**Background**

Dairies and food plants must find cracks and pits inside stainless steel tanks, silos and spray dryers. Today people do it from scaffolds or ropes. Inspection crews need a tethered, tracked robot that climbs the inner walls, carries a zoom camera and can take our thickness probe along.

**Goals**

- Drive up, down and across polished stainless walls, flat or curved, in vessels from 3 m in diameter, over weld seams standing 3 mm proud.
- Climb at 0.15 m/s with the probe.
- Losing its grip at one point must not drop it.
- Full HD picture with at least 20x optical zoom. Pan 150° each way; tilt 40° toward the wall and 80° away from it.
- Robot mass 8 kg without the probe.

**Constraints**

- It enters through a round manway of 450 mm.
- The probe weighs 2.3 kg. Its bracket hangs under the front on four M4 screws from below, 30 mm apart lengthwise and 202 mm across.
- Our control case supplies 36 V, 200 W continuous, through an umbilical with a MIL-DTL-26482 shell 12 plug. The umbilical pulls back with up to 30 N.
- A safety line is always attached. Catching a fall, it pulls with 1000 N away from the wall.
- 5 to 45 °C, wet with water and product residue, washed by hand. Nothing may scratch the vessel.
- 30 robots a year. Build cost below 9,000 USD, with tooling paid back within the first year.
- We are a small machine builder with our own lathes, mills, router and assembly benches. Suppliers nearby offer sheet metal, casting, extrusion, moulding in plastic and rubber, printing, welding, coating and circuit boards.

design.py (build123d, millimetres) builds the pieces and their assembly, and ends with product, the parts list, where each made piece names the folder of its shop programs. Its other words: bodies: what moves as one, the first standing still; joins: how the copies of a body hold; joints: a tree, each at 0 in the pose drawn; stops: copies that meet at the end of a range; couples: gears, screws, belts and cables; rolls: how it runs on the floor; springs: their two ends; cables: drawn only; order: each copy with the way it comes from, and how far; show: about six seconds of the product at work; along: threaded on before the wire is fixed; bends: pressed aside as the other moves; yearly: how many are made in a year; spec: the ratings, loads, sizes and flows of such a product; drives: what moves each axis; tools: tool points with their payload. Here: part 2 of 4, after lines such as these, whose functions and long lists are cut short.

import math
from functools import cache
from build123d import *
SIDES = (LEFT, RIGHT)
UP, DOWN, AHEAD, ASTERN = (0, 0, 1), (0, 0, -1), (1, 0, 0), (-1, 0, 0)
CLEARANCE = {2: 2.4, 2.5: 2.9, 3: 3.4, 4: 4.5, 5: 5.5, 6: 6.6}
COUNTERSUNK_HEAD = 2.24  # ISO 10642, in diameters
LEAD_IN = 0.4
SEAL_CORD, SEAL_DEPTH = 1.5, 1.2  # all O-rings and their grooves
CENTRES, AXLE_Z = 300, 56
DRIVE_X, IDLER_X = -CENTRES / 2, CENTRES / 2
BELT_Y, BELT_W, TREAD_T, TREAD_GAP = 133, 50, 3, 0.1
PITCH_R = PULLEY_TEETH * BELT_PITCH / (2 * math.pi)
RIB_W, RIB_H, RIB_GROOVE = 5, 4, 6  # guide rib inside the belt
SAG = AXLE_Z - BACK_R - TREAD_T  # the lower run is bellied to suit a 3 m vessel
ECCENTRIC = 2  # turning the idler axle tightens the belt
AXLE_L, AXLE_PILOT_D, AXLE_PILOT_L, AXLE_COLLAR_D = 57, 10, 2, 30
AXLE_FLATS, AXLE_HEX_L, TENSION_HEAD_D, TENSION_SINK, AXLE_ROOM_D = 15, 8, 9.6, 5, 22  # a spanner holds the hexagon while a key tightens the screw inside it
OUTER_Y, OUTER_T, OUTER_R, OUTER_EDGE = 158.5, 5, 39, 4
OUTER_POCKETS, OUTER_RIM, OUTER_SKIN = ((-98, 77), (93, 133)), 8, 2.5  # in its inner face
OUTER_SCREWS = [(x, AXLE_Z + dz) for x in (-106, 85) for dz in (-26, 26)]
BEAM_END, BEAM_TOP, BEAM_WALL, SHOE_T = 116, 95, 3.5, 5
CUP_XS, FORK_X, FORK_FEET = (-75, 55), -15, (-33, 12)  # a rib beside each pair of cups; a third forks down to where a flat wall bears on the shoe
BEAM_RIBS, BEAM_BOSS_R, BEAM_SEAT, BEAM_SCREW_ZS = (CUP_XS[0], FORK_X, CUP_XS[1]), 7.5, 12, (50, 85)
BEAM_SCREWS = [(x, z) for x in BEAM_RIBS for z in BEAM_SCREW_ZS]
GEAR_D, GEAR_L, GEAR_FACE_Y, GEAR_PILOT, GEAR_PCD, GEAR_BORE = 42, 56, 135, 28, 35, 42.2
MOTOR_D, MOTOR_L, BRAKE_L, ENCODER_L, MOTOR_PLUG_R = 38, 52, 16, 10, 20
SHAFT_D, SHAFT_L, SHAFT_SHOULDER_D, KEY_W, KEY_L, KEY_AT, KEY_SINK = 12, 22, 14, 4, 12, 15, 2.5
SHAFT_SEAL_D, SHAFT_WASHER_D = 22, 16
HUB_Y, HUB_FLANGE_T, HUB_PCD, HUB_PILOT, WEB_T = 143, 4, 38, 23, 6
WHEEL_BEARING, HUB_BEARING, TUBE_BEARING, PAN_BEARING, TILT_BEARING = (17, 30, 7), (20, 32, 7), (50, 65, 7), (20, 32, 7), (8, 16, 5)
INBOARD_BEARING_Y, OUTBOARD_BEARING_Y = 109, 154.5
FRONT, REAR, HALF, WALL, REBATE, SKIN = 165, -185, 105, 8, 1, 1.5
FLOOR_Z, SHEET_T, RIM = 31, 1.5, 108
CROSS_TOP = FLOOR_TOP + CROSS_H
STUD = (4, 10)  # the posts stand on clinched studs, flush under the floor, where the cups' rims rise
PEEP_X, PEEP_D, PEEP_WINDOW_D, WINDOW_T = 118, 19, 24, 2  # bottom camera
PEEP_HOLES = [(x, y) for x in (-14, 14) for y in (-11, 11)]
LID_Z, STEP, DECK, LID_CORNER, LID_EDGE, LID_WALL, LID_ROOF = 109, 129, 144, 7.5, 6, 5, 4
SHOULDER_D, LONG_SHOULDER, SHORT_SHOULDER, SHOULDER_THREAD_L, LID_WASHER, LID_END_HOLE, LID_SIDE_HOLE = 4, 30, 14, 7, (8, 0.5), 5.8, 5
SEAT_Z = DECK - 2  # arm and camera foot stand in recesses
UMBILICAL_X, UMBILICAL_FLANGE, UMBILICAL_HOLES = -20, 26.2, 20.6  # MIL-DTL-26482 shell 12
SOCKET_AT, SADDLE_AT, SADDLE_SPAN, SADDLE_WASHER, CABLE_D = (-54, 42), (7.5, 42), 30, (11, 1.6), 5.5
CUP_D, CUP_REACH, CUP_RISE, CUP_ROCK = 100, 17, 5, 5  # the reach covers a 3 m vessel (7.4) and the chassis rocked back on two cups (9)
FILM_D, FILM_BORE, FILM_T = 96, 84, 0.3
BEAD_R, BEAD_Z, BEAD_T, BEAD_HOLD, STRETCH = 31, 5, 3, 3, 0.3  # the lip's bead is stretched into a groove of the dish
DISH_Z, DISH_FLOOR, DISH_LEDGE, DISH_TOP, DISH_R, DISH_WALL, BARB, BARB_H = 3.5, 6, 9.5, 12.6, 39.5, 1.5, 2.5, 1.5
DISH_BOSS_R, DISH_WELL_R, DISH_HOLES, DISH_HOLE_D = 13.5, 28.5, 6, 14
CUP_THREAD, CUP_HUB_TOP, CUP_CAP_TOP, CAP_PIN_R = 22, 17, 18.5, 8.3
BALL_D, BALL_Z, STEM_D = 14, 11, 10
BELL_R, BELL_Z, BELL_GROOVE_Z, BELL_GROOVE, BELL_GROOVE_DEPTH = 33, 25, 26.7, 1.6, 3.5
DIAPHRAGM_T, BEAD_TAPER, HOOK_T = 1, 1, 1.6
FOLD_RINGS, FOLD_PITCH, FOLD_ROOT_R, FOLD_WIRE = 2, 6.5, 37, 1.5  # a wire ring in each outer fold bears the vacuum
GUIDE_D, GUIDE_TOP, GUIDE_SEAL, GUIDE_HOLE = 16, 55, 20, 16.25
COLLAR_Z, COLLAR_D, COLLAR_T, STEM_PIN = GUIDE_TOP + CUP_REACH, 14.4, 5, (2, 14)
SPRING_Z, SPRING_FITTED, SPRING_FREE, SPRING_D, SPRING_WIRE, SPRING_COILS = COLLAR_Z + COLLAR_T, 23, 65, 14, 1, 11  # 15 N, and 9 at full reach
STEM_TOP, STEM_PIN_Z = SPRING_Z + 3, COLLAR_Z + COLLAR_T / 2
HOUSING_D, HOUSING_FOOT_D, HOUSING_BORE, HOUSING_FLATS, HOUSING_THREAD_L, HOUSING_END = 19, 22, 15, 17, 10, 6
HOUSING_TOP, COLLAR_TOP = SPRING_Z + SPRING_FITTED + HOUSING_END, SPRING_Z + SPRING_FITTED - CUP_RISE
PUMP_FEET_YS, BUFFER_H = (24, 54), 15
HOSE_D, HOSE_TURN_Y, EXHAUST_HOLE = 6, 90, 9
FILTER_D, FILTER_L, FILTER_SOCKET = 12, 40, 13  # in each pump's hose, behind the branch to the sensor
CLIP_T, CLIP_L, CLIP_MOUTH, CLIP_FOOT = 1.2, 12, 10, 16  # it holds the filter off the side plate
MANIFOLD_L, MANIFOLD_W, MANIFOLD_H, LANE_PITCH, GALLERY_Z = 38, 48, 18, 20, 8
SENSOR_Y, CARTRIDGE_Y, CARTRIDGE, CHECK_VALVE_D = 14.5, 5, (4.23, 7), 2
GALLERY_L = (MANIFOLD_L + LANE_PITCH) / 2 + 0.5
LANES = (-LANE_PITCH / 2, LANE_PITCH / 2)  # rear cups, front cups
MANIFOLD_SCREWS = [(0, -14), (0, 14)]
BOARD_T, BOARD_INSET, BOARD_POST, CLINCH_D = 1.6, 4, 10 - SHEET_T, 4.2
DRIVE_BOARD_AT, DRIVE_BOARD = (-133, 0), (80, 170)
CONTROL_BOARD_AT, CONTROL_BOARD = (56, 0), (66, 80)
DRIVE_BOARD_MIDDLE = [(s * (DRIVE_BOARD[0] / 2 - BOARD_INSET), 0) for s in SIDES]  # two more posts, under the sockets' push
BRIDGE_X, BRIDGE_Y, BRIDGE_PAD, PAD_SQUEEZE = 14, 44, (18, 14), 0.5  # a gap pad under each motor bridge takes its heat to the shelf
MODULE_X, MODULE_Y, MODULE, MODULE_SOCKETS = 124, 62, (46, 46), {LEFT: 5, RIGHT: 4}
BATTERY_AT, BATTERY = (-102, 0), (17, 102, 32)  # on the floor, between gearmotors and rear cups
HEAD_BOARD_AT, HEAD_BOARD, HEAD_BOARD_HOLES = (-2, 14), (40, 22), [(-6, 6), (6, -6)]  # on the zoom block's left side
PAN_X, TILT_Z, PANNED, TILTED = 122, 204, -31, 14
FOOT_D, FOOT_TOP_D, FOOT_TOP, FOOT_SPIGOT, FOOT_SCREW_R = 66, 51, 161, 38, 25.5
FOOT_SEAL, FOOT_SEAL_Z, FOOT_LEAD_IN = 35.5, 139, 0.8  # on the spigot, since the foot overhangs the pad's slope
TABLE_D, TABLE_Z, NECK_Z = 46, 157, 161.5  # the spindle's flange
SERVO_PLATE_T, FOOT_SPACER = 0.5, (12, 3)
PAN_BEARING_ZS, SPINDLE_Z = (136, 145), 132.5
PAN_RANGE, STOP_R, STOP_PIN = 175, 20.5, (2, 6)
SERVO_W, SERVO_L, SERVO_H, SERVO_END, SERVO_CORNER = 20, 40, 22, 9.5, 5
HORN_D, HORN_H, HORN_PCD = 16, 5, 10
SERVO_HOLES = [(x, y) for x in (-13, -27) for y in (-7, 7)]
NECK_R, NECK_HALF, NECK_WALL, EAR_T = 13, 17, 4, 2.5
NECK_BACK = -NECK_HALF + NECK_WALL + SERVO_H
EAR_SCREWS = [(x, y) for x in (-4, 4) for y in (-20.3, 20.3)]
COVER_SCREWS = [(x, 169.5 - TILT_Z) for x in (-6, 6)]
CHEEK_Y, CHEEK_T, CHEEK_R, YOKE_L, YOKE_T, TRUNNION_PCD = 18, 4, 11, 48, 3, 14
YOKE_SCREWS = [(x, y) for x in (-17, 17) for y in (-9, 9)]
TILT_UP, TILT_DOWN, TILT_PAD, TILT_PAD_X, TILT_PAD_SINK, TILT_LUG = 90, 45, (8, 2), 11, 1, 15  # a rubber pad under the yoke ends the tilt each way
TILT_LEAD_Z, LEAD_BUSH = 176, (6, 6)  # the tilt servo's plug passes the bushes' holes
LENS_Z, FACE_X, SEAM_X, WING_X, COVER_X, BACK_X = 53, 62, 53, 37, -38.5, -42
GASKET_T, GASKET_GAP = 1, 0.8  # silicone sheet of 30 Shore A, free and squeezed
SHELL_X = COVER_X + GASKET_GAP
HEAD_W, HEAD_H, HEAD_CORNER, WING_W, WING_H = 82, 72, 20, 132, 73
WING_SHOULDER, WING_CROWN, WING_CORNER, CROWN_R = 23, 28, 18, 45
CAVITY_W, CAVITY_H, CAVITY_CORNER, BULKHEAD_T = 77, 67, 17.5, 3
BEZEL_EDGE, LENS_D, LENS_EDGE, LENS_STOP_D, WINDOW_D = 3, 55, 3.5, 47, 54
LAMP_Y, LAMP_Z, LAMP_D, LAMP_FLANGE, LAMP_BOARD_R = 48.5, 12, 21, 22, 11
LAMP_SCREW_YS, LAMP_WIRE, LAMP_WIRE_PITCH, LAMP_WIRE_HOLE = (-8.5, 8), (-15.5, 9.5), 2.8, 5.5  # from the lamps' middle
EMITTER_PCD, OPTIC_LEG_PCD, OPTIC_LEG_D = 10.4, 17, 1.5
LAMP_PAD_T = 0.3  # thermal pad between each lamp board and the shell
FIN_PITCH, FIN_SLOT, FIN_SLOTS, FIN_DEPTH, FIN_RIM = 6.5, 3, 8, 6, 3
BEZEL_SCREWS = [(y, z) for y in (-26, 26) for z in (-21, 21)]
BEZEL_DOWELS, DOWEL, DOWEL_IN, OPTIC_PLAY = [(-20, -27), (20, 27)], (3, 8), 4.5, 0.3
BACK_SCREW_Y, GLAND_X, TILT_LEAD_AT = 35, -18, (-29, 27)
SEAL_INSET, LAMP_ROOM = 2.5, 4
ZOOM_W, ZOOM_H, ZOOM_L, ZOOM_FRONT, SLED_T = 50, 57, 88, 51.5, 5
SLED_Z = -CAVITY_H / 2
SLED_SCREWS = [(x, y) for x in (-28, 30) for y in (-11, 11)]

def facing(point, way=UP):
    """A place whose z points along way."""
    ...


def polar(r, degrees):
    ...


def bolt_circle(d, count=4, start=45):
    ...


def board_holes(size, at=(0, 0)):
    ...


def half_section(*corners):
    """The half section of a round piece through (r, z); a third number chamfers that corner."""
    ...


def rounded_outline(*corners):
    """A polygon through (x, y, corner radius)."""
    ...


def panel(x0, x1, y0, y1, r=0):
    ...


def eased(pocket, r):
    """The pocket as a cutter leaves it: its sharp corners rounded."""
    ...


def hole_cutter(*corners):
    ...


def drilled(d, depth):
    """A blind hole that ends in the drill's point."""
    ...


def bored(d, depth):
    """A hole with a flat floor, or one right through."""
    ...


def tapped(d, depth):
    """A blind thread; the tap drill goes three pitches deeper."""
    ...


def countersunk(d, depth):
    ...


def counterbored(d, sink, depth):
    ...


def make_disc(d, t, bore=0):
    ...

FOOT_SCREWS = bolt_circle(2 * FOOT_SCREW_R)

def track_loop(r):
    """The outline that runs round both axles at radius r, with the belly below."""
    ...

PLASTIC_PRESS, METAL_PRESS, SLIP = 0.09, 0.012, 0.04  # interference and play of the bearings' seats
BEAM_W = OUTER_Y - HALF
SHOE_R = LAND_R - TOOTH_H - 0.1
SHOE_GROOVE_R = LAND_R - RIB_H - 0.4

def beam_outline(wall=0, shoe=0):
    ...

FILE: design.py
def make_track_beam_right():
    """Spaces the outer plate; its bellied shoe backs the lower run. z runs outward from the side plate."""
    with BuildPart() as beam:
        extrude(beam_outline(), BEAM_W, dir=UP)
        with BuildSketch(mode=Mode.PRIVATE) as windows:
            low, high = (z - AXLE_Z for z in BEAM_SCREW_ZS)
            add(beam_outline(BEAM_WALL, SHOE_T) & panel(OUTER_SCREWS[0][0] + 5.5, BEAM_END, -AXLE_Z, AXLE_Z))
            for x in BEAM_RIBS:
                add(panel(x - BEAM_WALL / 2, x + BEAM_WALL / 2, low if x == FORK_X else -AXLE_Z, AXLE_Z), mode=Mode.SUBTRACT)
                add(panel(x - BEAM_BOSS_R, x + BEAM_BOSS_R, high - BEAM_BOSS_R, AXLE_Z, BEAM_BOSS_R - 0.1), mode=Mode.SUBTRACT)
                with Locations((x, low)):
                    Circle(BEAM_BOSS_R, mode=Mode.SUBTRACT)
            for x in FORK_FEET:
                foot = Vector(x, -SAG - SHOE_R)
                SlotCenterPoint((foot + Vector(FORK_X, low)) / 2, foot, BEAM_WALL, mode=Mode.SUBTRACT)
            for x, z in OUTER_SCREWS[2:]:
                add(panel(x - 5, x + 5, *sorted((z - AXLE_Z - math.copysign(5, z - AXLE_Z), math.copysign(AXLE_Z, z - AXLE_Z))), 4.9), mode=Mode.SUBTRACT)
        extrude(eased(windows.sketch, 5.5), BEAM_W, dir=UP, mode=Mode.SUBTRACT)
        groove = (track_loop(PITCH_R) - track_loop(SHOE_GROOVE_R)) & panel(DRIVE_X, IDLER_X, -AXLE_Z, 0)
        extrude(Plane.XY.offset(BELT_Y - HALF) * groove, RIB_GROOVE / 2, both=True, mode=Mode.SUBTRACT)
        with Locations(*[(x, z - AXLE_Z, BEAM_W) for x, z in BEAM_SCREWS]):  # it comes off from outside, to change the belt
            counterbored(5, BEAM_W - BEAM_SEAT, BEAM_W)
        with Locations(*[(x, z - AXLE_Z, BEAM_W) for x, z in OUTER_SCREWS]):
            tapped(3, 12)
    return beam.part


def make_track_beam_left():
    with BuildPart() as beam:
        mirror(make_track_beam_right(), Plane.XY)
    return beam.part


OUTER_SINK, HUB_RELIEF_D = 3, 28


def make_outer_plate_right():
    """z runs outward from the face that lies on the beam."""
    boss = OUTER_Y - OUTBOARD_BEARING_Y
    with BuildPart() as plate:
        extrude(track_loop(OUTER_R), OUTER_T, dir=UP)
        fillet(plate.edges().group_by(Axis.Z)[-1], OUTER_EDGE)
        with Locations(facing((DRIVE_X, 0, 0), DOWN)):  # housing of the drive's outer bearing
            add(make_disc(HUB_BEARING[1] + 10, boss))
            with Locations((0, 0, boss)):
                bored(HUB_BEARING[1] + SLIP, HUB_BEARING[2])
                bored(HUB_RELIEF_D, HUB_BEARING[2] + 0.4)
        for x0, x1 in OUTER_POCKETS:
            extrude(eased(track_loop(OUTER_R - OUTER_RIM) & panel(x0, x1, -AXLE_Z, AXLE_Z), 10.5), OUTER_T - OUTER_SKIN, dir=UP, mode=Mode.SUBTRACT)
        with Locations(facing((IDLER_X, -ECCENTRIC, 0), DOWN)):
            bored(6, OUTER_T)  # for the key of the tension screw
        with Locations(facing((IDLER_X, 0, 0), DOWN)):  # clear of the axle's end at any setting, and as the plate grows with heat
            bored(AXLE_ROOM_D, HALF + AXLE_L + 0.2 - OUTER_Y)
        with Locations(*[(x, z - AXLE_Z, OUTER_T) for x, z in OUTER_SCREWS]):
            counterbored(3, OUTER_SINK, OUTER_T)
    return plate.part


def make_outer_plate_left():
    with BuildPart() as plate:
        mirror(make_outer_plate_right(), Plane.XY)
    return plate.part


# Suction cups, at their height above the wall

BEAD_TOP, LIP_CHAMFER = BEAD_Z + BEAD_T, (CUP_D - FILM_D) / 2
CUP_SECTION = [(BEAD_R - STRETCH, BEAD_Z), (36, BEAD_Z), (40, 3), (FILM_BORE / 2, FILM_T), (FILM_D / 2, FILM_T), (CUP_D / 2, FILM_T + LIP_CHAMFER), (CUP_D / 2, 3),
               (45, 4), (35, BEAD_TOP), (BEAD_R - STRETCH, BEAD_TOP)]


@cache
def make_cup():
    """A short stiff lip of 55 Shore A: up to 70 kPa only its film touches the wall. Both flanks ride over welds. It pulls off the dish by hand."""
    with BuildPart() as cup:
        revolve(half_section(*CUP_SECTION), Axis.Z)
    return cup.part


def make_lip_film():
    """Lets the lip slide; its upper face is etched, and the cup is vulcanised onto it."""
    return make_disc(FILM_D, FILM_T, FILM_BORE)


INLET_D, BALL_PLAY, HUB_RELIEF = 9, 0.04, 2
DISH_OUTER_R = DISH_R + DISH_WALL
BARB_R = DISH_OUTER_R + BARB


@cache
def make_cup_hub():
    """The dish. Its holes give the room under the bell the lip's vacuum; its inlet is open, so the sensor reads the cup itself."""
    inlet, ball, barb = INLET_D / 2, BALL_D / 2 + BALL_PLAY, DISH_TOP - BARB_H
    cone = lambda r: BALL_Z + r - ball * math.sqrt(2)
    with BuildPart() as hub:
        revolve(half_section((inlet, DISH_Z), (BEAD_R + BEAD_HOLD, DISH_Z, 0.8), (BEAD_R + BEAD_HOLD, BEAD_Z), (BEAD_R, BEAD_Z), (BEAD_R, BEAD_TOP),
                             (BARB_R, BEAD_TOP, LEAD_IN), (BARB_R, DISH_LEDGE), (DISH_OUTER_R, DISH_LEDGE), (DISH_OUTER_R, barb), (BARB_R, barb), (BARB_R, DISH_TOP, LEAD_IN),
                             (DISH_R, DISH_TOP, LEAD_IN), (DISH_R, DISH_LEDGE), (DISH_WELL_R, DISH_LEDGE), (DISH_WELL_R, DISH_FLOOR), (DISH_BOSS_R, DISH_FLOOR),
                             (DISH_BOSS_R, CUP_HUB_TOP), (CUP_THREAD / 2, CUP_HUB_TOP), (CUP_THREAD / 2, BALL_Z + HUB_RELIEF), (CUP_THREAD / 2 + 0.2, BALL_Z + HUB_RELIEF),
                             (CUP_THREAD / 2 + 0.2, BALL_Z), (ball, BALL_Z), (ball, cone(ball)), (inlet, cone(inlet))), Axis.Z)
        with Locations(*bolt_circle(DISH_BOSS_R + DISH_WELL_R, DISH_HOLES, 30)):
            Hole(DISH_HOLE_D / 2)
    return hub.part


@cache
def make_cup_cap():
    """Screws into the dish and holds the stem's ball."""
    with BuildPart() as cap:
        revolve(half_section((5.85, BALL_Z), (CUP_THREAD / 2, BALL_Z, 0.7), (CUP_THREAD / 2, CUP_CAP_TOP, 0.7), (5.85, CUP_CAP_TOP)), Axis.Z)
        with Locations((0, 0, BALL_Z)):
            Sphere(BALL_D / 2 + BALL_PLAY, mode=Mode.SUBTRACT)
        with Locations(*[(s * CAP_PIN_R, 0, CUP_CAP_TOP) for s in SIDES]):
            drilled(2.5, 2.5)  # for a pin spanner
    return cap.part


STEM_PLAY, STEM_BORE, STEM_END = 0.1, 5, BALL_Z - 6


@cache
def make_cup_stem():
    """Hollow: the pump draws through it."""
    shank = (STEM_D - STEM_PLAY) / 2
    with BuildPart() as stem:
        revolve(half_section((0, BALL_Z), (shank, BALL_Z), (shank, STEM_TOP, LEAD_IN), (0, STEM_TOP)), Axis.Z)
        with Locations((0, 0, BALL_Z)):
            Sphere(BALL_D / 2)
        split(bisect_by=Plane.XY.offset(STEM_END))
        Hole(STEM_BORE / 2, 2 * STEM_TOP)
        with Locations(facing((STEM_D, 0, STEM_PIN_Z), AHEAD)):
            bored(STEM_PIN[0], 2 * STEM_D)
    return stem.part


@cache
def make_guide_sleeve():
    """The flat bell, from which the diaphragm hangs, and the stem's guide; its top ends the cup's reach."""
    top, groove = FLOOR_Z - SEAL_DEPTH, BELL_R - BELL_GROOVE_DEPTH
    with BuildPart() as sleeve:
        revolve(half_section((BELL_R, BELL_Z, 0.7), (BELL_R, BELL_GROOVE_Z), (groove, BELL_GROOVE_Z), (groove, BELL_GROOVE_Z + BELL_GROOVE),
                             (BELL_R, BELL_GROOVE_Z + BELL_GROOVE), (BELL_R, top, LEAD_IN), (GUIDE_SEAL / 2, top), (GUIDE_SEAL / 2, FLOOR_Z), (GUIDE_D / 2, FLOOR_Z),
                             (GUIDE_D / 2, GUIDE_TOP, 0.7), (STEM_D / 2, GUIDE_TOP), (STEM_D / 2, BELL_Z, LEAD_IN)), Axis.Z)
    return sleeve.part


HOOK_R, FOLD_RING_R = BARB_R + HOOK_T, BARB_R
FOLD_ZS = [DISH_TOP - FOLD_WIRE / 2 + (k + 1) * FOLD_PITCH for k in range(FOLD_RINGS)]


@cache
def make_cup_diaphragm():
    """A bellows of 50 Shore A, whose folds open and close with the stroke. One bead is stretched into the bell's groove, the other under the dish's barb;
    the air outside presses it onto both, and onto the rings in its folds."""
    t, wire, barb, top = DIAPHRAGM_T, FOLD_WIRE / 2, DISH_TOP - BARB_H, BELL_GROOVE_Z + BELL_GROOVE
    bead, hook, neck = BELL_R - BELL_GROOVE_DEPTH - STRETCH, DISH_OUTER_R - STRETCH, BELL_R + BEAD_TAPER
    with BuildPart() as diaphragm:
        with BuildSketch(Plane.XZ):
            with BuildLine():
                Polyline((FOLD_RING_R, DISH_TOP), (BARB_R, barb), (hook, barb), (hook, DISH_LEDGE), (HOOK_R, DISH_LEDGE), (HOOK_R, DISH_TOP + t), (FOLD_RING_R, DISH_TOP + t))
                for z in FOLD_ZS:
                    for r in (wire, wire + t):  # inner and outer skin
                        root = CenterArc((FOLD_ROOT_R, z - FOLD_PITCH / 2), FOLD_PITCH / 2 - r, 90, 180)
                        Line((FOLD_RING_R, z - FOLD_PITCH + r), root @ 1)
                        Line(root @ 0, (FOLD_RING_R, z - r))
                        CenterArc((FOLD_RING_R, z), r, -90, 180)
                Polyline((FOLD_RING_R, FOLD_ZS[-1] + wire), (neck, top - t), (BELL_R, BELL_GROOVE_Z), (bead, BELL_GROOVE_Z), (bead, top), (neck, top), (FOLD_RING_R, FOLD_ZS[-1] + wire + t))
            make_face()
        revolve(axis=Axis.Z)
    return diaphragm.part


@cache
def make_diaphragm_ring():
    """Rolled from wire, its ends butt-welded and dressed smooth. It goes edgewise through the diaphragm's mouth, and is captive in its fold."""
    with BuildPart() as ring:
        Torus(FOLD_RING_R, FOLD_WIRE / 2)
    return ring.part


@cache
def make_spring_collar():
    """Ends the cup's stroke both ways: its face meets the guide, and its spigot the housing's end."""
    spigot = SPRING_D / 2 - SPRING_WIRE - 0.15
    with BuildPart() as collar:
        revolve(half_section((STEM_D / 2, COLLAR_Z, 0.3), (COLLAR_D / 2, COLLAR_Z, 0.3), (COLLAR_D / 2, SPRING_Z), (spigot, SPRING_Z), (spigot, COLLAR_TOP, 0.1), (STEM_D / 2, COLLAR_TOP)), Axis.Z)
        with Locations(facing((COLLAR_D, 0, STEM_PIN_Z), AHEAD)):
            bored(STEM_PIN[0], 2 * COLLAR_D)
    return collar.part


def make_cup_spring():
    return make_disc(SPRING_D, SPRING_FITTED, SPRING_D - 2 * SPRING_WIRE)


HOUSING_SEAL_W = 2.1


@cache
def make_spring_housing():
    """The nut that draws bell, floor and cross tube together. It guides the spring and shuts the stem in, so that no seal slides."""
    seal, seal_top, thread_top, ceiling = GUIDE_D / 2 + SEAL_DEPTH, CROSS_TOP + HOUSING_SEAL_W, CROSS_TOP + HOUSING_THREAD_L, HOUSING_TOP - HOUSING_END
    with BuildPart() as housing:
        revolve(half_section((seal, CROSS_TOP, 0.3), (HOUSING_FOOT_D / 2, CROSS_TOP, 0.3), (HOUSING_FOOT_D / 2, thread_top), (HOUSING_D / 2, thread_top + 3),
                             (HOUSING_D / 2, HOUSING_TOP, LEAD_IN), (2.5, HOUSING_TOP), (2.5, ceiling), (HOUSING_BORE / 2, ceiling), (HOUSING_BORE / 2, thread_top),
                             (GUIDE_D / 2, thread_top), (GUIDE_D / 2, seal_top), (seal, seal_top)), Axis.Z)
        with Locations(*[(s * (HOUSING_FLATS + HOUSING_D) / 2, 0, HOUSING_TOP) for s in SIDES]):
            Box(HOUSING_D, HOUSING_D, 2 * HOUSING_END, mode=Mode.SUBTRACT)
    return housing.part


def make_manifold():
    """Each cup has a lane with its sensor. Air from the vent valve reaches the lanes through check valves, so a lost cup cannot fill the others."""
    with BuildPart() as block:
        extrude(panel(-MANIFOLD_L / 2, MANIFOLD_L / 2, -MANIFOLD_W / 2, MANIFOLD_W / 2, 2), MANIFOLD_H, dir=UP)
        with Locations(facing((-MANIFOLD_L / 2, 0, GALLERY_Z), ASTERN)):
            bored(5, 5.5)
            drilled(4.2, GALLERY_L)
        for x in LANES:
            with Locations(*[facing((x, s * MANIFOLD_W / 2, GALLERY_Z), (0, s, 0)) for s in SIDES]):
                bored(5, 5.5)
                bored(4.2, MANIFOLD_W / 2 - CARTRIDGE_Y)
                bored(2.5, MANIFOLD_W / 2)
            with Locations(*[(x, s * SENSOR_Y, MANIFOLD_H) for s in SIDES]):
                tapped(5, 6.5)
        with Locations(*[facing((x, y, 0), DOWN) for x, y in MANIFOLD_SCREWS]):
            tapped(3, 8)
    return block.part


# Pan and tilt, at their height above the wall

STOP_GROOVE_W, STOP_GROOVE_Z, STOP_GROOVE_END = 2.5, TABLE_Z - 3, PAN_RANGE - 0.4

def make_camera_foot():
    seat, recess = (PAN_BEARING[1] - METAL_PRESS) / 2, TABLE_Z - 0.5
    low, high, spigot = PAN_BEARING_ZS[0], PAN_BEARING_ZS[1], FOOT_SPIGOT / 2
    groove = spigot + 0.1 - SEAL_DEPTH
    with BuildPart() as foot:
        revolve(half_section((seat, low, LEAD_IN), (spigot, low, LEAD_IN), (spigot, FOOT_SEAL_Z - 1), (groove, FOOT_SEAL_Z - 1), (groove, FOOT_SEAL_Z + 1),
                             (spigot, FOOT_SEAL_Z + 1), (spigot, SEAT_Z), (FOOT_D / 2, SEAT_Z), (FOOT_D / 2, DECK),
                             (FOOT_TOP_D / 2, FOOT_TOP, 0.8), (TABLE_D / 2 + 0.3, FOOT_TOP), (TABLE_D / 2 + 0.3, recess), (seat, recess, 0.6), (seat, high),
                             (14.5, high), (14.5, low + PAN_BEARING[2]), (seat, low + PAN_BEARING[2])), Axis.Z)
        with BuildSketch(Plane.XY.offset(STOP_GROOVE_Z)):  # track of the stop pin; its ends stop the pan
            with BuildLine(mode=Mode.PRIVATE):
                track = CenterArc((0, 0), STOP_R, -STOP_GROOVE_END, 2 * STOP_GROOVE_END)
            SlotArc(track, STOP_GROOVE_W)
        extrude(amount=recess - STOP_GROOVE_Z, dir=UP, mode=Mode.SUBTRACT)
        with Locations(*[facing((x, y, SEAT_Z), DOWN) for x, y in FOOT_SCREWS]):
            tapped(4, 7.5)
    return foot.part


PAN_SEAL_Z, SPINDLE_FLOOR = 154.4, 4


def make_pan_spindle():
    seat, land, clip = PAN_BEARING[0] / 2, PAN_BEARING[1] / 2 - 0.1, PAN_BEARING_ZS[0]
    upper, shoulder, tight = PAN_BEARING_ZS[1], PAN_BEARING_ZS[1] + PAN_BEARING[2], seat + METAL_PRESS / 2
    with BuildPart() as spindle:
        revolve(half_section((0, SPINDLE_Z), (HORN_D / 2 + 0.03, SPINDLE_Z), (HORN_D / 2 + 0.03, SPINDLE_Z - 1), (seat, SPINDLE_Z - 1, LEAD_IN),
                             (seat, clip - 1.3), (9.5, clip - 1.3), (9.5, clip), (seat, clip), (seat, upper - 1), (tight, upper), (tight, shoulder), (11.5, shoulder),
                             (11.5, shoulder + 0.5), (land, shoulder + 0.5), (land, PAN_SEAL_Z - 1), (14.75, PAN_SEAL_Z - 1), (14.75, PAN_SEAL_Z + 1), (land, PAN_SEAL_Z + 1), (land, TABLE_Z),
                             (TABLE_D / 2, TABLE_Z), (TABLE_D / 2, NECK_Z, LEAD_IN), (8, NECK_Z, LEAD_IN), (8, SPINDLE_Z + SPINDLE_FLOOR), (0, SPINDLE_Z + SPINDLE_FLOOR)), Axis.Z)
        with Locations(*[(x, y, SPINDLE_Z + SPINDLE_FLOOR) for x, y in bolt_circle(HORN_PCD)]):
            bored(CLEARANCE[2.5], SPINDLE_FLOOR)
        with Locations(*[(x, y, NECK_Z) for x, y in EAR_SCREWS]):
            bored(2.5, NECK_Z - TABLE_Z)
        with Locations((STOP_R, 0, NECK_Z)):
            bored(STOP_PIN[0], NECK_Z - TABLE_Z)
    return spindle.part


def make_servo_plate():
    """A leaf on the two front foot screws. The pan servo hangs on its horn; the leaf takes its torque and gives along the axis."""
    left = [(24, 24, 6), (10, 24, 6), (-6, 11.5, 10), (SERVO_END - SERVO_L - 1, 11.5, 3)]
    with BuildPart() as plate:
        extrude(rounded_outline(*left, *[(x, -y, r) for x, y, r in left[::-1]]), SERVO_PLATE_T, dir=UP)
        Hole(HORN_D / 2 + 1)
        for d, places in ((CLEARANCE[4], [(x, y) for x, y in FOOT_SCREWS if x > 0]), (CLEARANCE[2.5], SERVO_HOLES)):
            with Locations(*places):
                Hole(d / 2)
    return plate.part


def neck_side(low):
    """The upright seen from the right, about the tilt axis."""
    with BuildSketch() as side:
        Circle(NECK_R)
        add(panel(-NECK_R, NECK_R, low, 0))
    return side.sketch


def servo_plan(play=0):
    return panel(SERVO_END - SERVO_L - play, SERVO_END + play, -SERVO_W / 2 - play, SERVO_W / 2 + play, SERVO_CORNER + play)


def make_upright():
    """Houses the tilt servo. Origin on the tilt axis."""
    base = NECK_Z - TILT_Z
    with BuildPart() as upright:
        with BuildSketch(Plane.XZ.offset(NECK_HALF)) as side:
            add(neck_side(base))
            add(Rot(0, 0, 90 - TILT_DOWN) * rounded_outline((0, 0, 0), (0, -TILT_LUG, 0), (NECK_R, -TILT_LUG, 1), (NECK_R, 0, 0)))  # lug for the front pad
            fillet(side.vertices().sort_by_distance((NECK_R, -TILT_LUG / 2, 0))[0], 5.5)
        extrude(amount=-NECK_HALF - NECK_BACK)
        with BuildSketch(Plane.XY.offset(base)):  # ears on the spindle's flange
            Circle(TABLE_D / 2)
            Rectangle(18, TABLE_D, mode=Mode.INTERSECT)
        extrude(amount=EAR_T)
        with Locations(facing((0, 0, base), DOWN)):
            add(make_disc(15.9, 1.5))  # pilot
        with Locations(*[(x, y, base + EAR_T) for x, y in EAR_SCREWS]):
            bored(CLEARANCE[2.5], EAR_T)
        extrude(Plane.XZ.offset(-NECK_BACK) * Rot(0, 0, 90) * servo_plan(0.15), SERVO_H, dir=(0, -1, 0), mode=Mode.SUBTRACT)
        with Locations(facing((0, NECK_WALL - NECK_HALF, 0), (0, 1, 0))):
            bored(HORN_D + 0.4, NECK_WALL)
            bored(HORN_D + 2.5, 2)  # for the horn's O-ring
        with Locations(*[facing((x, -NECK_HALF, z), (0, -1, 0)) for z, x in SERVO_HOLES]):
            countersunk(2.5, NECK_WALL)
        with Locations(*[facing((x, NECK_BACK, z), (0, 1, 0)) for x, z in COVER_SCREWS]):
            tapped(2.5, 5.5)
        with Locations(*[facing((NECK_R, y, 171 - TILT_Z), AHEAD) for y in (-6, 6)]):
            drilled(2, 1.5)
    return upright.part


COVER_STEPS = ((180, 8), (187, 6))  # top and thickness of the steps round the servo's lead
COVER_T, COVER_Z, COVER_SINK = 3.5, NECK_Z + EAR_T + 0.2, 4


def make_upright_cover():
    """Seen from the right, about the tilt axis; it lies on the upright at z = 0 and stands out to -z."""
    low, boss = COVER_Z - TILT_Z, NECK_HALF - NECK_BACK
    with BuildPart() as cover:
        extrude(neck_side(low), COVER_T, dir=DOWN)
        for top, thick in COVER_STEPS:
            extrude(panel(-NECK_R, NECK_R, low, top - TILT_Z), thick, dir=DOWN)
        with Locations(facing((0, 0, 0), DOWN)):
            add(make_disc(20, boss))
            with Locations((0, 0, boss)):
                bored(TILT_BEARING[1] - METAL_PRESS, TILT_BEARING[2])
                bored(13, boss)
        with Locations(*[facing((x, z, -COVER_T), DOWN) for z, x in SERVO_HOLES[:2]]):
            countersunk(2.5, COVER_T)
        with Locations(*[facing((x, z, -COVER_STEPS[0][1]), DOWN) for x, z in COVER_SCREWS]):
            counterbored(2.5, COVER_SINK, COVER_STEPS[0][1])
        with Locations((0, TILT_LEAD_Z - TILT_Z)):
            Hole(LEAD_BUSH[0] / 2)
    return cover.part


def make_yoke():
    """Origin on the tilt axis."""
    top, outer = LENS_Z - HEAD_H / 2, CHEEK_Y + CHEEK_T
    with BuildPart() as yoke:
        with BuildSketch(Plane.XZ):
            with BuildLine():
                x, z = polar(CHEEK_R, -45)
                Polyline((x, z), (YOKE_L / 2, z + YOKE_L / 2 - x), (YOKE_L / 2, top), (-YOKE_L / 2, top), (-YOKE_L / 2, z + YOKE_L / 2 - x), (-x, z))
                ThreePointArc((-x, z), (0, -CHEEK_R), (x, z))
            make_face()
        extrude(amount=outer, both=True)
        extrude(Plane.XY.offset(top - YOKE_T) * panel(-YOKE_L, YOKE_L, -CHEEK_Y, CHEEK_Y), YOKE_L, dir=DOWN, mode=Mode.SUBTRACT)
        with Locations(*[facing((x, y, top - YOKE_T), DOWN) for x, y in YOKE_SCREWS]):
            countersunk(3, YOKE_T)
        with Locations(*[facing((s * TILT_PAD_X, 0, top - YOKE_T), DOWN) for s in SIDES]):
            bored(TILT_PAD[0] + 0.2, TILT_PAD_SINK)
        with Locations(*[facing((x, -outer, z), (0, -1, 0)) for x, z in bolt_circle(HORN_PCD)]):
            countersunk(2.5, CHEEK_T)
        with Locations(facing((0, outer, 0), (0, 1, 0))):
            bored(TILT_BEARING[0], CHEEK_T)
        with Locations(*[facing((x, outer, z), (0, 1, 0)) for x, z in bolt_circle(TRUNNION_PCD, 2, 0)]):
            bored(2, CHEEK_T)
    return yoke.part


TRUNNION_T = 1.5


def make_trunnion():
    """Its flange lies on the yoke at z = 0."""
    pin, length = (TILT_BEARING[0] - 0.02) / 2, CHEEK_Y + CHEEK_T - NECK_HALF + TILT_BEARING[2]
    with BuildPart() as trunnion:
        revolve(half_section((0, -length), (pin, -length, LEAD_IN), (pin, 0), (9.5, 0), (9.5, TRUNNION_T, 0.3), (0, TRUNNION_T)), Axis.Z)
        with Locations(*bolt_circle(TRUNNION_PCD, 2, 0)):
            Hole(CLEARANCE[2] / 2)
    return trunnion.part


# Head; origin on the lens axis, over the tilt axis

def across(x):
    """The plane across the head at x, seen from ahead."""
    return Plane.YZ.offset(x)


def wing_outline(inset=0):
    w, h = WING_W / 2, WING_H / 2
    quarter = [(w, WING_SHOULDER, WING_CORNER), (WING_CROWN, h, CROWN_R)]
    upper = quarter + [(-y, z, r) for y, z, r in quarter[::-1]]
    outline = rounded_outline(*upper, *[(y, -z, r) for y, z, r in upper[::-1]])
    return Sketch([Face(outline.wire().offset_2d(-inset))]) if inset else outline


def head_section(inset=0):
    return panel(inset - HEAD_W / 2, HEAD_W / 2 - inset, inset - HEAD_H / 2, HEAD_H / 2 - inset, HEAD_CORNER - inset)


def cavity_section(play=0):
    """With a rib on each side for the cover's screws and the gland."""
    w, h, rib = CAVITY_W / 2 - play, CAVITY_H / 2 - play, BACK_SCREW_Y - 4 - play
    side = [(w, -h, CAVITY_CORNER - play), (w, -10, 8.5 - play), (rib, 0, 4 + play), (w, 10, 8.5 - play), (w, h, CAVITY_CORNER - play)]
    return rounded_outline(*side, *[(-y, -z, r) for y, z, r in side])


def fin_slots():
    """Height of each slot, and how far out its floor lies."""
    heights = [(k - (FIN_SLOTS - 1) / 2) * FIN_PITCH for k in range(FIN_SLOTS)]
    return [(z, round((wing_outline() & panel(0, WING_W, z - 0.01, z + 0.01)).bounding_box().max.X - FIN_DEPTH)) for z in heights]


def make_camera_shell():
    with BuildPart() as shell:
        extrude(across(SHELL_X) * head_section(), WING_X - SHELL_X, dir=AHEAD)
        extrude(across(WING_X) * wing_outline(), SEAM_X - WING_X, dir=AHEAD)
        extrude(across(SHELL_X) * cavity_section(), SEAM_X - BULKHEAD_T - SHELL_X, dir=AHEAD, mode=Mode.SUBTRACT)
        for z, floor in fin_slots():
            for s in SIDES:
                with BuildSketch(Plane.XZ.offset(-s * floor), mode=Mode.PRIVATE) as slot:
                    with Locations(((WING_X - FIN_SLOT + SEAM_X - FIN_RIM) / 2, z)):
                        SlotOverall(SEAM_X - FIN_RIM - WING_X + FIN_SLOT, FIN_SLOT)
                extrude(slot.sketch, 2 * FIN_DEPTH, dir=(0, s, 0), mode=Mode.SUBTRACT)
        extrude(across(SEAM_X) * (wing_outline(SEAL_INSET - 1) - wing_outline(SEAL_INSET + 1)), SEAL_DEPTH, dir=ASTERN, mode=Mode.SUBTRACT)  # seal groove
        with Locations(across(SEAM_X)):
            bored(LENS_STOP_D + 1, BULKHEAD_T)
            with Locations(*BEZEL_SCREWS):
                bored(CLEARANCE[3], BULKHEAD_T)
            with Locations(*BEZEL_DOWELS):
                bored(DOWEL[0] + 0.05, BULKHEAD_T)
            with Locations(*[(s * (LAMP_Y + LAMP_WIRE[0]), s * LAMP_WIRE[1]) for s in SIDES]):
                bored(LAMP_WIRE_HOLE, BULKHEAD_T)
            with Locations(*[(s * (LAMP_Y + y), 0) for s in SIDES for y in LAMP_SCREW_YS]):
                tapped(2, 5)
        with Locations(*[facing((SHELL_X, s * BACK_SCREW_Y, 0), ASTERN) for s in SIDES]):
            tapped(3, 8)
        with Locations(facing((GLAND_X, HEAD_W / 2, 0), (0, 1, 0))):
            bored(10, 12)  # M10 x 1
        with Locations(*[facing((x, y, -HEAD_H / 2), DOWN) for x, y in YOKE_SCREWS]):
            bored(CLEARANCE[3], 4)
        with Locations(facing((*TILT_LEAD_AT, -HEAD_H / 2), DOWN)):  # for the tilt servo's lead
            bored(LEAD_BUSH[0], 7)
    return shell.part


COVER_EDGE, COVER_SKIN = 3, 1.5


def make_rear_cover():
    with BuildPart() as cover:
        extrude(across(BACK_X) * head_section(), COVER_X - BACK_X, dir=AHEAD)
        fillet(cover.edges().group_by(Axis.X)[0], COVER_EDGE)
        extrude(across(COVER_X) * cavity_section(0.1), 2.5, dir=AHEAD)  # spigot
        extrude(across(BACK_X + COVER_SKIN) * panel(-28, 28, -30, 30, 8), 5, dir=AHEAD, mode=Mode.SUBTRACT)
        with Locations(*[facing((BACK_X, s * BACK_SCREW_Y, 0), ASTERN) for s in SIDES]):
            countersunk(3, COVER_X - BACK_X)
    return cover.part


def make_cover_gasket():
    with BuildPart() as gasket:
        with BuildSketch():
            add(head_section())
            add(cavity_section(), mode=Mode.SUBTRACT)
            with GridLocations(2 * BACK_SCREW_Y, 0, 2, 1):
                Circle(CLEARANCE[3] / 2, mode=Mode.SUBTRACT)
        extrude(amount=GASKET_T)
    return gasket.part


def lamp_board_plan(play=0):
    """About the middle of a pair of lamps; the tab with its resistors points to -x, toward the lens."""
    with BuildSketch() as plan:
        SlotCenterToCenter(2 * LAMP_Z, 2 * (LAMP_BOARD_R + play), rotation=90)
        add(panel(-18.5 - play, 0, -13 - play, 13 + play, 2 + play))
        fillet(plan.vertices().sort_by_distance((-LAMP_BOARD_R, 0, 0))[:2], 1 - play)
    return plan.sketch


def make_bezel():
    """Seen from ahead; z runs forward from its seam."""
    thick = FACE_X - SEAM_X
    with BuildPart() as bezel:
        extrude(wing_outline(), thick, dir=UP)
        chamfer(bezel.edges().group_by(Axis.Z)[-1], BEZEL_EDGE)
        revolve(half_section((0, 0), (WINDOW_D / 2 + 0.3, 0), (WINDOW_D / 2 + 0.3, WINDOW_T + 1.2), (LENS_STOP_D / 2, WINDOW_T + 1.2), (LENS_STOP_D / 2, 4.4),
                             (LENS_D / 2, 4.4), (LENS_D / 2, thick - LENS_EDGE), (LENS_D / 2 + LENS_EDGE, thick), (0, thick)), Axis.Z, mode=Mode.SUBTRACT)
        for s in SIDES:  # room for a lamp board
            extrude(Pos(s * LAMP_Y, 0) * Rot(0, 0, 90 - s * 90) * lamp_board_plan(0.4), LAMP_ROOM, dir=UP, mode=Mode.SUBTRACT)
        with Locations(*[facing((s * LAMP_Y, t * LAMP_Z, 0), DOWN) for s in SIDES for t in SIDES]):
            bored(LAMP_D + 2 * OPTIC_PLAY, thick)  # it slips over the optics, which stand on their boards
            bored(LAMP_FLANGE + 2 * OPTIC_PLAY, thick - 1.5 + 0.2)
        with Locations(*[facing((y, z, 0), DOWN) for y, z in BEZEL_DOWELS]):
            drilled(DOWEL[0] - 0.02, DOWEL_IN + 1.5)
        with Locations(*[facing((y, z, 0), DOWN) for y, z in BEZEL_SCREWS]):
            tapped(3, 6)
    return bezel.part


def make_lens_window():
    return make_disc(WINDOW_D, WINDOW_T)


def make_sled():
    """Carries the zoom block; the yoke's screws hold it."""
    with BuildPart() as sled:
        extrude(panel(-34, 36, -16, 16, 3), SLED_T, dir=UP)
        with Locations(*YOKE_SCREWS):
            Hole(1.5)
        with Locations(*[facing((x, y, 0), DOWN) for x, y in SLED_SCREWS]):
            countersunk(2.5, SLED_T)
    return sled.part


# Circuit boards

def bare_board(size, *more_holes):
    with BuildPart() as board:
        with BuildSketch():
            RectangleRounded(*size, 3)
            with Locations(*board_holes(size), *more_holes):
                Circle(1.6, mode=Mode.SUBTRACT)
        extrude(amount=BOARD_T)
    return board.part


def make_drive_board():
    return bare_board(DRIVE_BOARD, *DRIVE_BOARD_MIDDLE)


def make_bridge_pad():
    with BuildPart() as pad:
        with BuildSketch():
            Rectangle(*BRIDGE_PAD)
        extrude(amount=BOARD_POST + PAD_SQUEEZE)
    return pad.part


def make_control_board():
    return bare_board(CONTROL_BOARD)


def make_head_board():
    with BuildPart() as board:
        extrude(panel(-HEAD_BOARD[0] / 2, HEAD_BOARD[0] / 2, -HEAD_BOARD[1] / 2, HEAD_BOARD[1] / 2, 1), BOARD_T, dir=UP)
        with Locations(*HEAD_BOARD_HOLES):
            Hole(1.1)
    return board.part


OPTICS = [Pos(0, s * LAMP_Z) * Rot(0, 0, 90 - s * 90) for s in SIDES]


@cache
def make_lamp_board():
    with BuildPart() as board:
        extrude(lamp_board_plan(), BOARD_T, dir=UP)
        with Locations(*[(x, 0) for x in LAMP_SCREW_YS]):
            Hole(1.1)
        with Locations(*OPTICS), Locations(*bolt_circle(OPTIC_LEG_PCD, 3, 30)):
            Hole(OPTIC_LEG_D / 2 + 0.05)
    return board.part


@cache
def make_lamp_pad():
    """Filled silicone sheet, 1.5 W/m K: it takes the heat from the board's bottom copper to the shell, and insulates."""
    with BuildPart() as pad:
        extrude(lamp_board_plan(), LAMP_PAD_T, dir=UP)
        with Locations(*[(x, 0) for x in LAMP_SCREW_YS]):
            Hole(CLEARANCE[2] / 2)
        x, y = LAMP_WIRE[0] + LAMP_WIRE_HOLE / 2, LAMP_WIRE[1] - LAMP_WIRE_HOLE / 2
        extrude(panel(-LAMP_Y, x, y, LAMP_Y, 2), LAMP_PAD_T, dir=UP, mode=Mode.SUBTRACT)  # round the leads
    return pad.part


# Bought parts

def hexagon(flats):
    with BuildSketch() as outline:
        RegularPolygon(flats / 2, 6, major_radius=False)
    return outline.sketch


@cache
def make_cap_screw(d, length):  # ISO 4762
    head, key = {2: (3.8, 1.5), 2.5: (4.5, 2), 3: (5.5, 2.5), 4: (7, 3), 5: (8.5, 4), 6: (10, 5)}[d]
    with BuildPart() as screw:
        revolve(half_section((0, -length), (d / 2, -length, 0.1 * d), (d / 2, 0), (head / 2, 0), (head / 2, d, 0.1 * d), (0, d)), Axis.Z)
        extrude(Pos(0, 0, d) * hexagon(key), 0.55 * d, dir=DOWN, mode=Mode.SUBTRACT)
    return screw.part


@cache
def make_countersunk_screw(d, length):  # ISO 10642
    head = COUNTERSUNK_HEAD * d / 2
    with BuildPart() as screw:
        revolve(half_section((0, -length), (d / 2, -length, 0.1 * d), (d / 2, d / 2 - head), (head, 0), (0, 0)), Axis.Z)
        extrude(hexagon({2.5: 1.5, 3: 2, 4: 2.5}[d]), 0.44 * d, dir=DOWN, mode=Mode.SUBTRACT)
    return screw.part


@cache
def make_button_screw(d, length):  # ISO 7380
    head, high = 0.95 * d, 0.55 * d
    with BuildPart() as screw:
        revolve(half_section((0, -length), (d / 2, -length, 0.1 * d), (d / 2, 0), (head, 0), (head, 0.15 * high), (0.85 * head, 0.55 * high),
                             (0.5 * head, high), (0, high)), Axis.Z)
        extrude(Pos(0, 0, high) * hexagon({2.5: 1.5, 3: 2, 4: 2.5, 5: 3}[d]), 0.35 * d, dir=DOWN, mode=Mode.SUBTRACT)
    return screw.part


@cache
def make_shoulder_screw(length):  # ISO 7379
    tip = -length - SHOULDER_THREAD_L
    with BuildPart() as screw:
        revolve(half_section((0, tip), (1.5, tip, 0.3), (1.5, -length), (SHOULDER_D / 2, -length), (SHOULDER_D / 2, 0), (3.5, 0), (3.5, 3, 0.3), (0, 3)), Axis.Z)
        extrude(Pos(0, 0, 3) * hexagon(2), 1.8, dir=DOWN, mode=Mode.SUBTRACT)
    return screw.part


@cache
def make_stud():
    d, length = STUD
    with BuildPart() as stud:
        revolve(half_section((0, 0), (d / 2, 0), (d / 2, length, 0.12 * d), (0, length)), Axis.Z)
    return stud.part


def make_set_screw(d, length):  # ISO 4026
    with BuildPart() as screw:
        revolve(half_section((0, -length), (d / 2, -length, 0.12 * d), (d / 2, 0), (0, 0)), Axis.Z)
        extrude(hexagon(d / 2), 0.6 * d, dir=DOWN, mode=Mode.SUBTRACT)
    return screw.part


def make_camera_nut():  # ISO 4035 M10 x 1
    with BuildPart() as nut:
        extrude(hexagon(16), 5, dir=UP)
        revolve(half_section((5, 0), (8, 0), (9.3, 1), (9.3, 4), (8, 5), (5, 5)), Axis.Z, mode=Mode.INTERSECT)
    return nut.part


@cache
def make_dowel():  # ISO 2338
    with BuildPart() as dowel:
        revolve(half_section((0, 0), (DOWEL[0] / 2, 0, 0.3), (DOWEL[0] / 2, DOWEL[1], 0.3), (0, DOWEL[1])), Axis.Z)
    return dowel.part


@cache
def make_bearing_ring(size, outer):
    bore, d, width = size
    split = bore + 0.32 * (d - bore)
    a, b = ((split + 0.4) / 2, d / 2) if outer else (bore / 2, split / 2)
    edges = ((), (0.3,)) if outer else ((0.3,), ())
    with BuildPart() as ring:
        revolve(half_section((a, 0, *edges[0]), (b, 0, *edges[1]), (b, width, *edges[1]), (a, width, *edges[0])), Axis.Z)
    return ring.part


@cache
def make_o_ring(bore, cord):
    with BuildPart() as ring:
        Torus((bore + cord) / 2, cord / 2)
    return ring.part


def make_bezel_seal():
    with BuildPart() as seal:
        way = wing_outline(SEAL_INSET).wire()
        with BuildSketch(Plane(way @ 0, z_dir=way % 0)):
            Circle(SEAL_CORD / 2)
        sweep(path=way)
    return seal.part


@cache
def make_circlip(groove, t, back, lug):  # DIN 471
    with BuildPart() as clip:
        with BuildSketch():
            Circle(groove / 2 + back)
            add(panel(-4, 4, -groove / 2 - lug, -groove / 4, 1))
            Circle(groove / 2, mode=Mode.SUBTRACT)
            add(panel(-1, 1, -groove, 0), mode=Mode.SUBTRACT)
        extrude(amount=t)
    return clip.part


@cache
def make_standoff(d, length, flats):
    with BuildPart() as post:
        extrude(hexagon(flats), length, dir=UP)
        with Locations((0, 0, length), facing((0, 0, 0), DOWN)):
            bored(d, 3 * d)
    return post.part


@cache
def make_grommet():
    hole, flange = EXHAUST_HOLE / 2, EXHAUST_HOLE / 2 + 1.5
    with BuildPart() as grommet:
        revolve(half_section((HOSE_D / 2, -1.8), (flange, -1.8, 0.7), (flange, 0), (hole, 0), (hole, SHEET_T), (flange, SHEET_T), (flange, SHEET_T + 1.8, 0.7),
                             (HOSE_D / 2, SHEET_T + 1.8)), Axis.Z)
    return grommet.part


@cache
def make_tilt_pad():
    d, high = TILT_PAD
    with BuildPart() as pad:
        revolve(half_section((0, -high), (0.42 * d, -high), (d / 2, 0), (0, 0)), Axis.Z)
    return pad.part


@cache
def make_gearhead():
    with BuildPart() as gear:
        revolve(half_section((0, -GEAR_L), (GEAR_D / 2, -GEAR_L, 0.4), (GEAR_D / 2, 0, 0.4), (GEAR_PILOT / 2, 0), (GEAR_PILOT / 2, 2),
                             (SHAFT_SHOULDER_D / 2 + 0.05, 2), (SHAFT_SHOULDER_D / 2 + 0.05, -8), (10.1, -8), (10.1, -12), (0, -12)), Axis.Z)
        with Locations(*bolt_circle(GEAR_PCD)):
            bored(4, 8)
    return gear.part


@cache
def make_motor_stage(start, length, d, plug=False):
    """Motor, brake or encoder, behind the gearhead."""
    with BuildPart() as stage:
        revolve(half_section((0, -start - length), (d / 2, -start - length, 0.8), (d / 2, -start, 0.4), (0, -start)), Axis.Z)
        if plug:
            with Locations((MOTOR_PLUG_R - 3, 0, -start - length / 2)):
                Box(6, 11, 6)
    return stage.part


def key_plan():
    with BuildSketch(Plane.YZ.offset(SHAFT_D / 2 - KEY_SINK)) as plan:
        with Locations((0, KEY_AT)):
            SlotOverall(KEY_L, KEY_W, rotation=90)
    return plan.sketch


@cache
def make_gear_shaft():
    shoulder = HUB_Y - GEAR_FACE_Y
    with BuildPart() as shaft:
        revolve(half_section((0, -12), (10, -12), (10, -8), (SHAFT_SHOULDER_D / 2, -8), (SHAFT_SHOULDER_D / 2, shoulder), (SHAFT_D / 2, shoulder),
                             (SHAFT_D / 2, SHAFT_L, 0.5), (0, SHAFT_L)), Axis.Z)
        with Locations((0, 0, SHAFT_L)):
            bored(4, 10)
        extrude(key_plan(), KEY_W, dir=AHEAD, mode=Mode.SUBTRACT)
    return shaft.part


@cache
def make_key():
    with BuildPart() as key:
        extrude(key_plan(), KEY_W, dir=AHEAD)
    return key.part


@cache
def make_lip_seal():
    case, lip = SHAFT_SEAL_D / 2, SHAFT_SHOULDER_D / 2
    with BuildPart() as seal:
        revolve(half_section((case, 0), (case, 4), (lip + 0.6, 4), (lip - 0.1, 1), (lip + 0.6, 0.3), (lip + 1.4, 1), (lip + 1.4, 2.8), (case - 1, 2.8), (case - 1, 0)), Axis.Z)
    return seal.part


@cache
def make_servo_case():
    with BuildPart() as case:
        extrude(servo_plan(), SERVO_H, dir=DOWN)
        bored(6.1, 8)
        with Locations(*[facing((x, y, z), way) for x, y in SERVO_HOLES for z, way in ((0, UP), (-SERVO_H, DOWN))]):
            bored(2.5, 6)
    return case.part


@cache
def make_servo_horn():
    with BuildPart() as horn:
        revolve(half_section((0, -8), (3, -8), (3, 0.2), (HORN_D / 2, 0.2), (HORN_D / 2, HORN_H, 0.3), (0, HORN_H)), Axis.Z)
        with Locations(*[(x, y, HORN_H) for x, y in bolt_circle(HORN_PCD)]):
            bored(2.5, HORN_H - 0.2)
    return horn.part


PUMP_L, PUMP_H, PUMP_FACE_Y, PUMP_BARB = 72, 31, 62, 8
PUMP_INLET_X, PUMP_PORT_Z = 24, 7


@cache
def make_pump():
    """Two opposed diaphragm heads, each with its own inlet, and one outlet; the motor points toward the middle."""
    with BuildPart() as pump:
        extrude(panel(-PUMP_L / 2, PUMP_L / 2, 34, PUMP_FACE_Y, 3), PUMP_H, dir=UP)
        extrude(panel(-9, 9, 16, 40, 2), 12, dir=UP)
        with Locations(facing((0, 3, 16), (0, 1, 0))):
            add(make_disc(27, 36))
        with Locations(*[facing((x, PUMP_FACE_Y, PUMP_PORT_Z), (0, 1, 0)) for x in (-PUMP_INLET_X, 0, PUMP_INLET_X)]):
            add(make_disc(4.6, PUMP_BARB, 2.5))
        with Locations(*[facing((0, y, 0), DOWN) for y in PUMP_FEET_YS]):
            bored(4, 11)
    return pump.part


@cache
def make_buffer():
    with BuildPart() as buffer:
        revolve(half_section((2, 0), (7.5, 0), (7.5, BUFFER_H), (2, BUFFER_H), (2, BUFFER_H + 10), (0, BUFFER_H + 10), (0, 5), (2, 5)), Axis.Z)
    return buffer.part


@cache
def make_port_part(flats, d, height, bore):
    """A fitting, sensor or valve with an M5 stud; its hexagon seats on z = 0."""
    with BuildPart() as part:
        extrude(hexagon(flats), 4, dir=UP)
        revolve(half_section((0, -4), (2.5, -4), (2.5, 4), (d / 2, 4), (d / 2, height, 1), (0, height)), Axis.Z)
        with Locations(facing((0, 0, -4), DOWN)):
            bored(2.5, 8)
        if bore:
            with Locations((0, 0, height)):
                bored(bore, height - 2)
    return part.part


ELBOW_Z, ELBOW_REACH, ELBOW_PITCH, FITTING_H = 13, 19, 12, 19


@cache
def make_elbow():
    """Two outlets side by side."""
    with BuildPart() as elbow:
        add(make_port_part(8, 10, ELBOW_Z, 0))
        with BuildSketch(Plane.YZ.offset(-6)):
            with Locations((0, ELBOW_Z)):
                SlotCenterToCenter(ELBOW_PITCH, 11.6)
        extrude(amount=ELBOW_REACH + 6)
        with Locations(*[facing((ELBOW_REACH, s * ELBOW_PITCH / 2, ELBOW_Z), AHEAD) for s in SIDES]):
            bored(HOSE_D, 15)
            bored(2.5, ELBOW_REACH + 1)
        with Locations(facing((0, ELBOW_PITCH / 2, ELBOW_Z), (0, 1, 0))):
            bored(3, ELBOW_PITCH)
        with Locations((0, 0, ELBOW_Z)):
            bored(2.5, ELBOW_Z)
    return elbow.part


@cache
def make_filter():
    """In line, with a push-in socket at each end."""
    end, socket, r = FILTER_L / 2, FILTER_L / 2 - FILTER_SOCKET, FILTER_D / 2
    half = [(2, socket), (HOSE_D / 2, socket), (HOSE_D / 2, end), (r - 1, end, 0.3), (r - 1, end - 2.5), (r, end - 2.5, 0.3)]
    with BuildPart() as body:
        revolve(half_section(*half, *[(r, -z, *edge) for r, z, *edge in half[::-1]]), Axis.Z)
    return body.part


@cache
def make_filter_clip():
    """Around the filter's axis; its foot lies toward +x."""
    reach = HALF - SKIN - HOSE_TURN_Y
    with BuildPart() as clip:
        with BuildSketch():
            Circle(FILTER_D / 2 + CLIP_T)
            add(panel(0, reach, -CLIP_T, CLIP_T))
            add(panel(reach - CLIP_T, reach, -CLIP_FOOT / 2, CLIP_FOOT / 2))
            Circle(FILTER_D / 2, mode=Mode.SUBTRACT)
            add(panel(-FILTER_D, 0, -CLIP_MOUTH / 2, CLIP_MOUTH / 2), mode=Mode.SUBTRACT)
        extrude(amount=CLIP_L / 2, both=True)
    return clip.part


@cache
def make_small_camera(head_d, head_h, length, flat=0):
    """10 mm body, threaded or with a flat on +x; its head seats on z = 0."""
    with BuildPart() as camera:
        revolve(half_section((0, -length), (5, -length), (5, 0), (head_d / 2, 0), (head_d / 2, head_h, 0.4), (head_d / 2 - 2, head_h),
                             (head_d / 2 - 2, head_h - 1.2), (0, head_h - 1.2)), Axis.Z)
        if flat:
            extrude(Plane.XY.offset(-length) * panel(flat, 5, -5, 5), length / 2, dir=UP, mode=Mode.SUBTRACT)
    return camera.part


def make_breather():
    with BuildPart() as breather:
        extrude(hexagon(13), 3, dir=UP)
        revolve(half_section((3, -7), (5, -7), (5, 5, 1), (0, 5), (0, 2), (3, 2)), Axis.Z)
    return breather.part


def make_battery():
    """Two cells in line over two more, in one sleeve."""
    x, y, z = BATTERY
    with BuildPart() as battery:
        extrude(panel(-x / 2, x / 2, -y / 2, y / 2, 5), z, dir=UP)
    return battery.part


def make_board_camera():
    """Lens and its ring of lamps point to -z."""
    with BuildPart() as camera:
        extrude(panel(-18, 18, -15, 15, 2), BOARD_T, dir=UP)
        with Locations(*PEEP_HOLES):
            Hole(1.6)
        with Locations((0, 0, -18)):
            add(make_disc(14, 18))
        with Locations(*[(x, y, -2) for x, y in bolt_circle(20, 4, 0)]):
            add(make_disc(3.5, 2))
    return camera.part


@cache
def make_module(sockets):
    """A bought circuit board with a row of sockets on its rear edge."""
    with BuildPart() as module:
        add(bare_board(MODULE))
        with Locations((5, 0, BOARD_T + 2.5)):
            Box(18, 18, 5)
        with Locations((4 - MODULE[0] / 2, 0, BOARD_T + 2.5)):
            with GridLocations(0, 28 / sockets, 1, sockets):
                Box(6, 28 / sockets - 1, 5)
    return module.part


def make_umbilical_socket():
    with BuildPart() as shell:
        extrude(panel(-UMBILICAL_FLANGE / 2, UMBILICAL_FLANGE / 2, -UMBILICAL_FLANGE / 2, UMBILICAL_FLANGE / 2, 2.5), 1.6, dir=UP)
        with Locations((0, 0, -14)):
            add(make_disc(16.6, 14))
        add(make_disc(18.5, 14))
        with Locations(*[facing((*polar(8.5, a), 10), (*polar(1, a), 0)) for a in (-50, 70, 190)]):
            add(make_disc(2, 2))  # bayonet pins
        with Locations((0, 0, 14)):
            bored(15.5, 8)
            bored(14, 28)
        with Locations((0, 0, 2)):
            bored(15.5, 14)
        with GridLocations(UMBILICAL_HOLES, UMBILICAL_HOLES, 2, 2):
            Hole(1.6)
    return shell.part

def make_umbilical_insert():
    with BuildPart() as insert:
        revolve(half_section((0, -14), (7, -14), (7, -12), (7.75, -12), (7.75, 2), (7, 2), (7, 6), (0, 6)), Axis.Z)
        with Locations(*[(x, y, -17) for x, y in bolt_circle(9.5, 8) + bolt_circle(3.6, 2)]):
            add(make_disc(1, 29))
    return insert.part


PLUG_Z, PLUG_REACH = 28, 28.5


def make_camera_socket():
    with BuildPart() as shell:
        extrude(hexagon(15), 3, dir=UP)
        with Locations((0, 0, -12)):
            add(make_disc(12, 26))
    return shell.part


def make_plug_nut():
    with BuildPart() as nut:
        revolve(half_section((6, 7), (7.2, 7, 0.4), (7.2, 12), (6.6, 13), (6.6, 15), (7.5, 16), (7.5, 21, 0.4), (5, 21), (5, 14), (6, 14)), Axis.Z)
    return nut.part


def make_plug_body():
    with BuildPart() as plug:
        revolve(half_section((0, 14), (5, 14), (5, 21), (7, 21), (7, PLUG_Z + 7.2, 2), (0, PLUG_Z + 7.2)), Axis.Z)
        with Locations(facing((0, 0, PLUG_Z), AHEAD)):
            add(hole_cutter((6.6, 0), (6.6, 12), (5.8, 15), (5.4, PLUG_REACH), (0, PLUG_REACH)))
    return plug.part


GLAND_H = 15


def make_gland():
    with BuildPart() as gland:
        extrude(hexagon(12), 3, dir=UP)
        revolve(half_section((0, -7), (5, -7), (5, 5), (6.3, 5), (6.3, GLAND_H, 2), (0, GLAND_H)), Axis.Z)
        with Locations((0, 0, GLAND_H)):
            bored(CABLE_D + 0.1, GLAND_H + 7)
    return gland.part


ZOOM_BASE, ZOOM_LENS_D = SLED_Z + SLED_T, 38
ZOOM_SOCKET_XS, ZOOM_SOCKET_Z = (-6, 18), -14  # mouths of its sockets for Ethernet and supply
HEAD_BOARD_SEAT = Plane((HEAD_BOARD_AT[0], ZOOM_W / 2, HEAD_BOARD_AT[1]), AHEAD, (0, 1, 0)).location


def make_zoom_block():
    with BuildPart() as block:
        extrude(across(ZOOM_FRONT - ZOOM_L) * panel(-ZOOM_W / 2, ZOOM_W / 2, ZOOM_BASE, ZOOM_BASE + ZOOM_H, 3), ZOOM_L - 9, dir=AHEAD)
        with Locations(across(ZOOM_FRONT - 9)):
            add(make_disc(LENS_STOP_D, 9))
        with Locations(across(ZOOM_FRONT)):
            for d, depth in ((44, 1.5), (41, 3), (ZOOM_LENS_D - 2, 7)):
                bored(d, depth)
        with Locations(across(ZOOM_FRONT - 4.6)):
            bored(ZOOM_LENS_D, 2.4)
        with Locations(*[facing((x, y, ZOOM_BASE), DOWN) for x, y in SLED_SCREWS]):
            bored(2.5, 6)
        with Locations(HEAD_BOARD_SEAT), Locations(*HEAD_BOARD_HOLES):
            bored(2, 4)
        with Locations((ZOOM_SOCKET_XS[0] + 2.5, ZOOM_W / 2, ZOOM_SOCKET_Z), (ZOOM_SOCKET_XS[1] - 2.5, ZOOM_W / 2, ZOOM_SOCKET_Z)):
            Box(5, 7, 8)
    return block.part


def make_zoom_lens():
    with BuildPart() as lens:
        with BuildSketch(Plane.XZ):
            with BuildLine():
                Polyline((0, 5.5), (0, 0), (ZOOM_LENS_D / 2, 0), (ZOOM_LENS_D / 2, 2))
                RadiusArc((ZOOM_LENS_D / 2, 2), (0, 5.5), -54)
            make_face()
        revolve(axis=Axis.Z)
    return lens.part
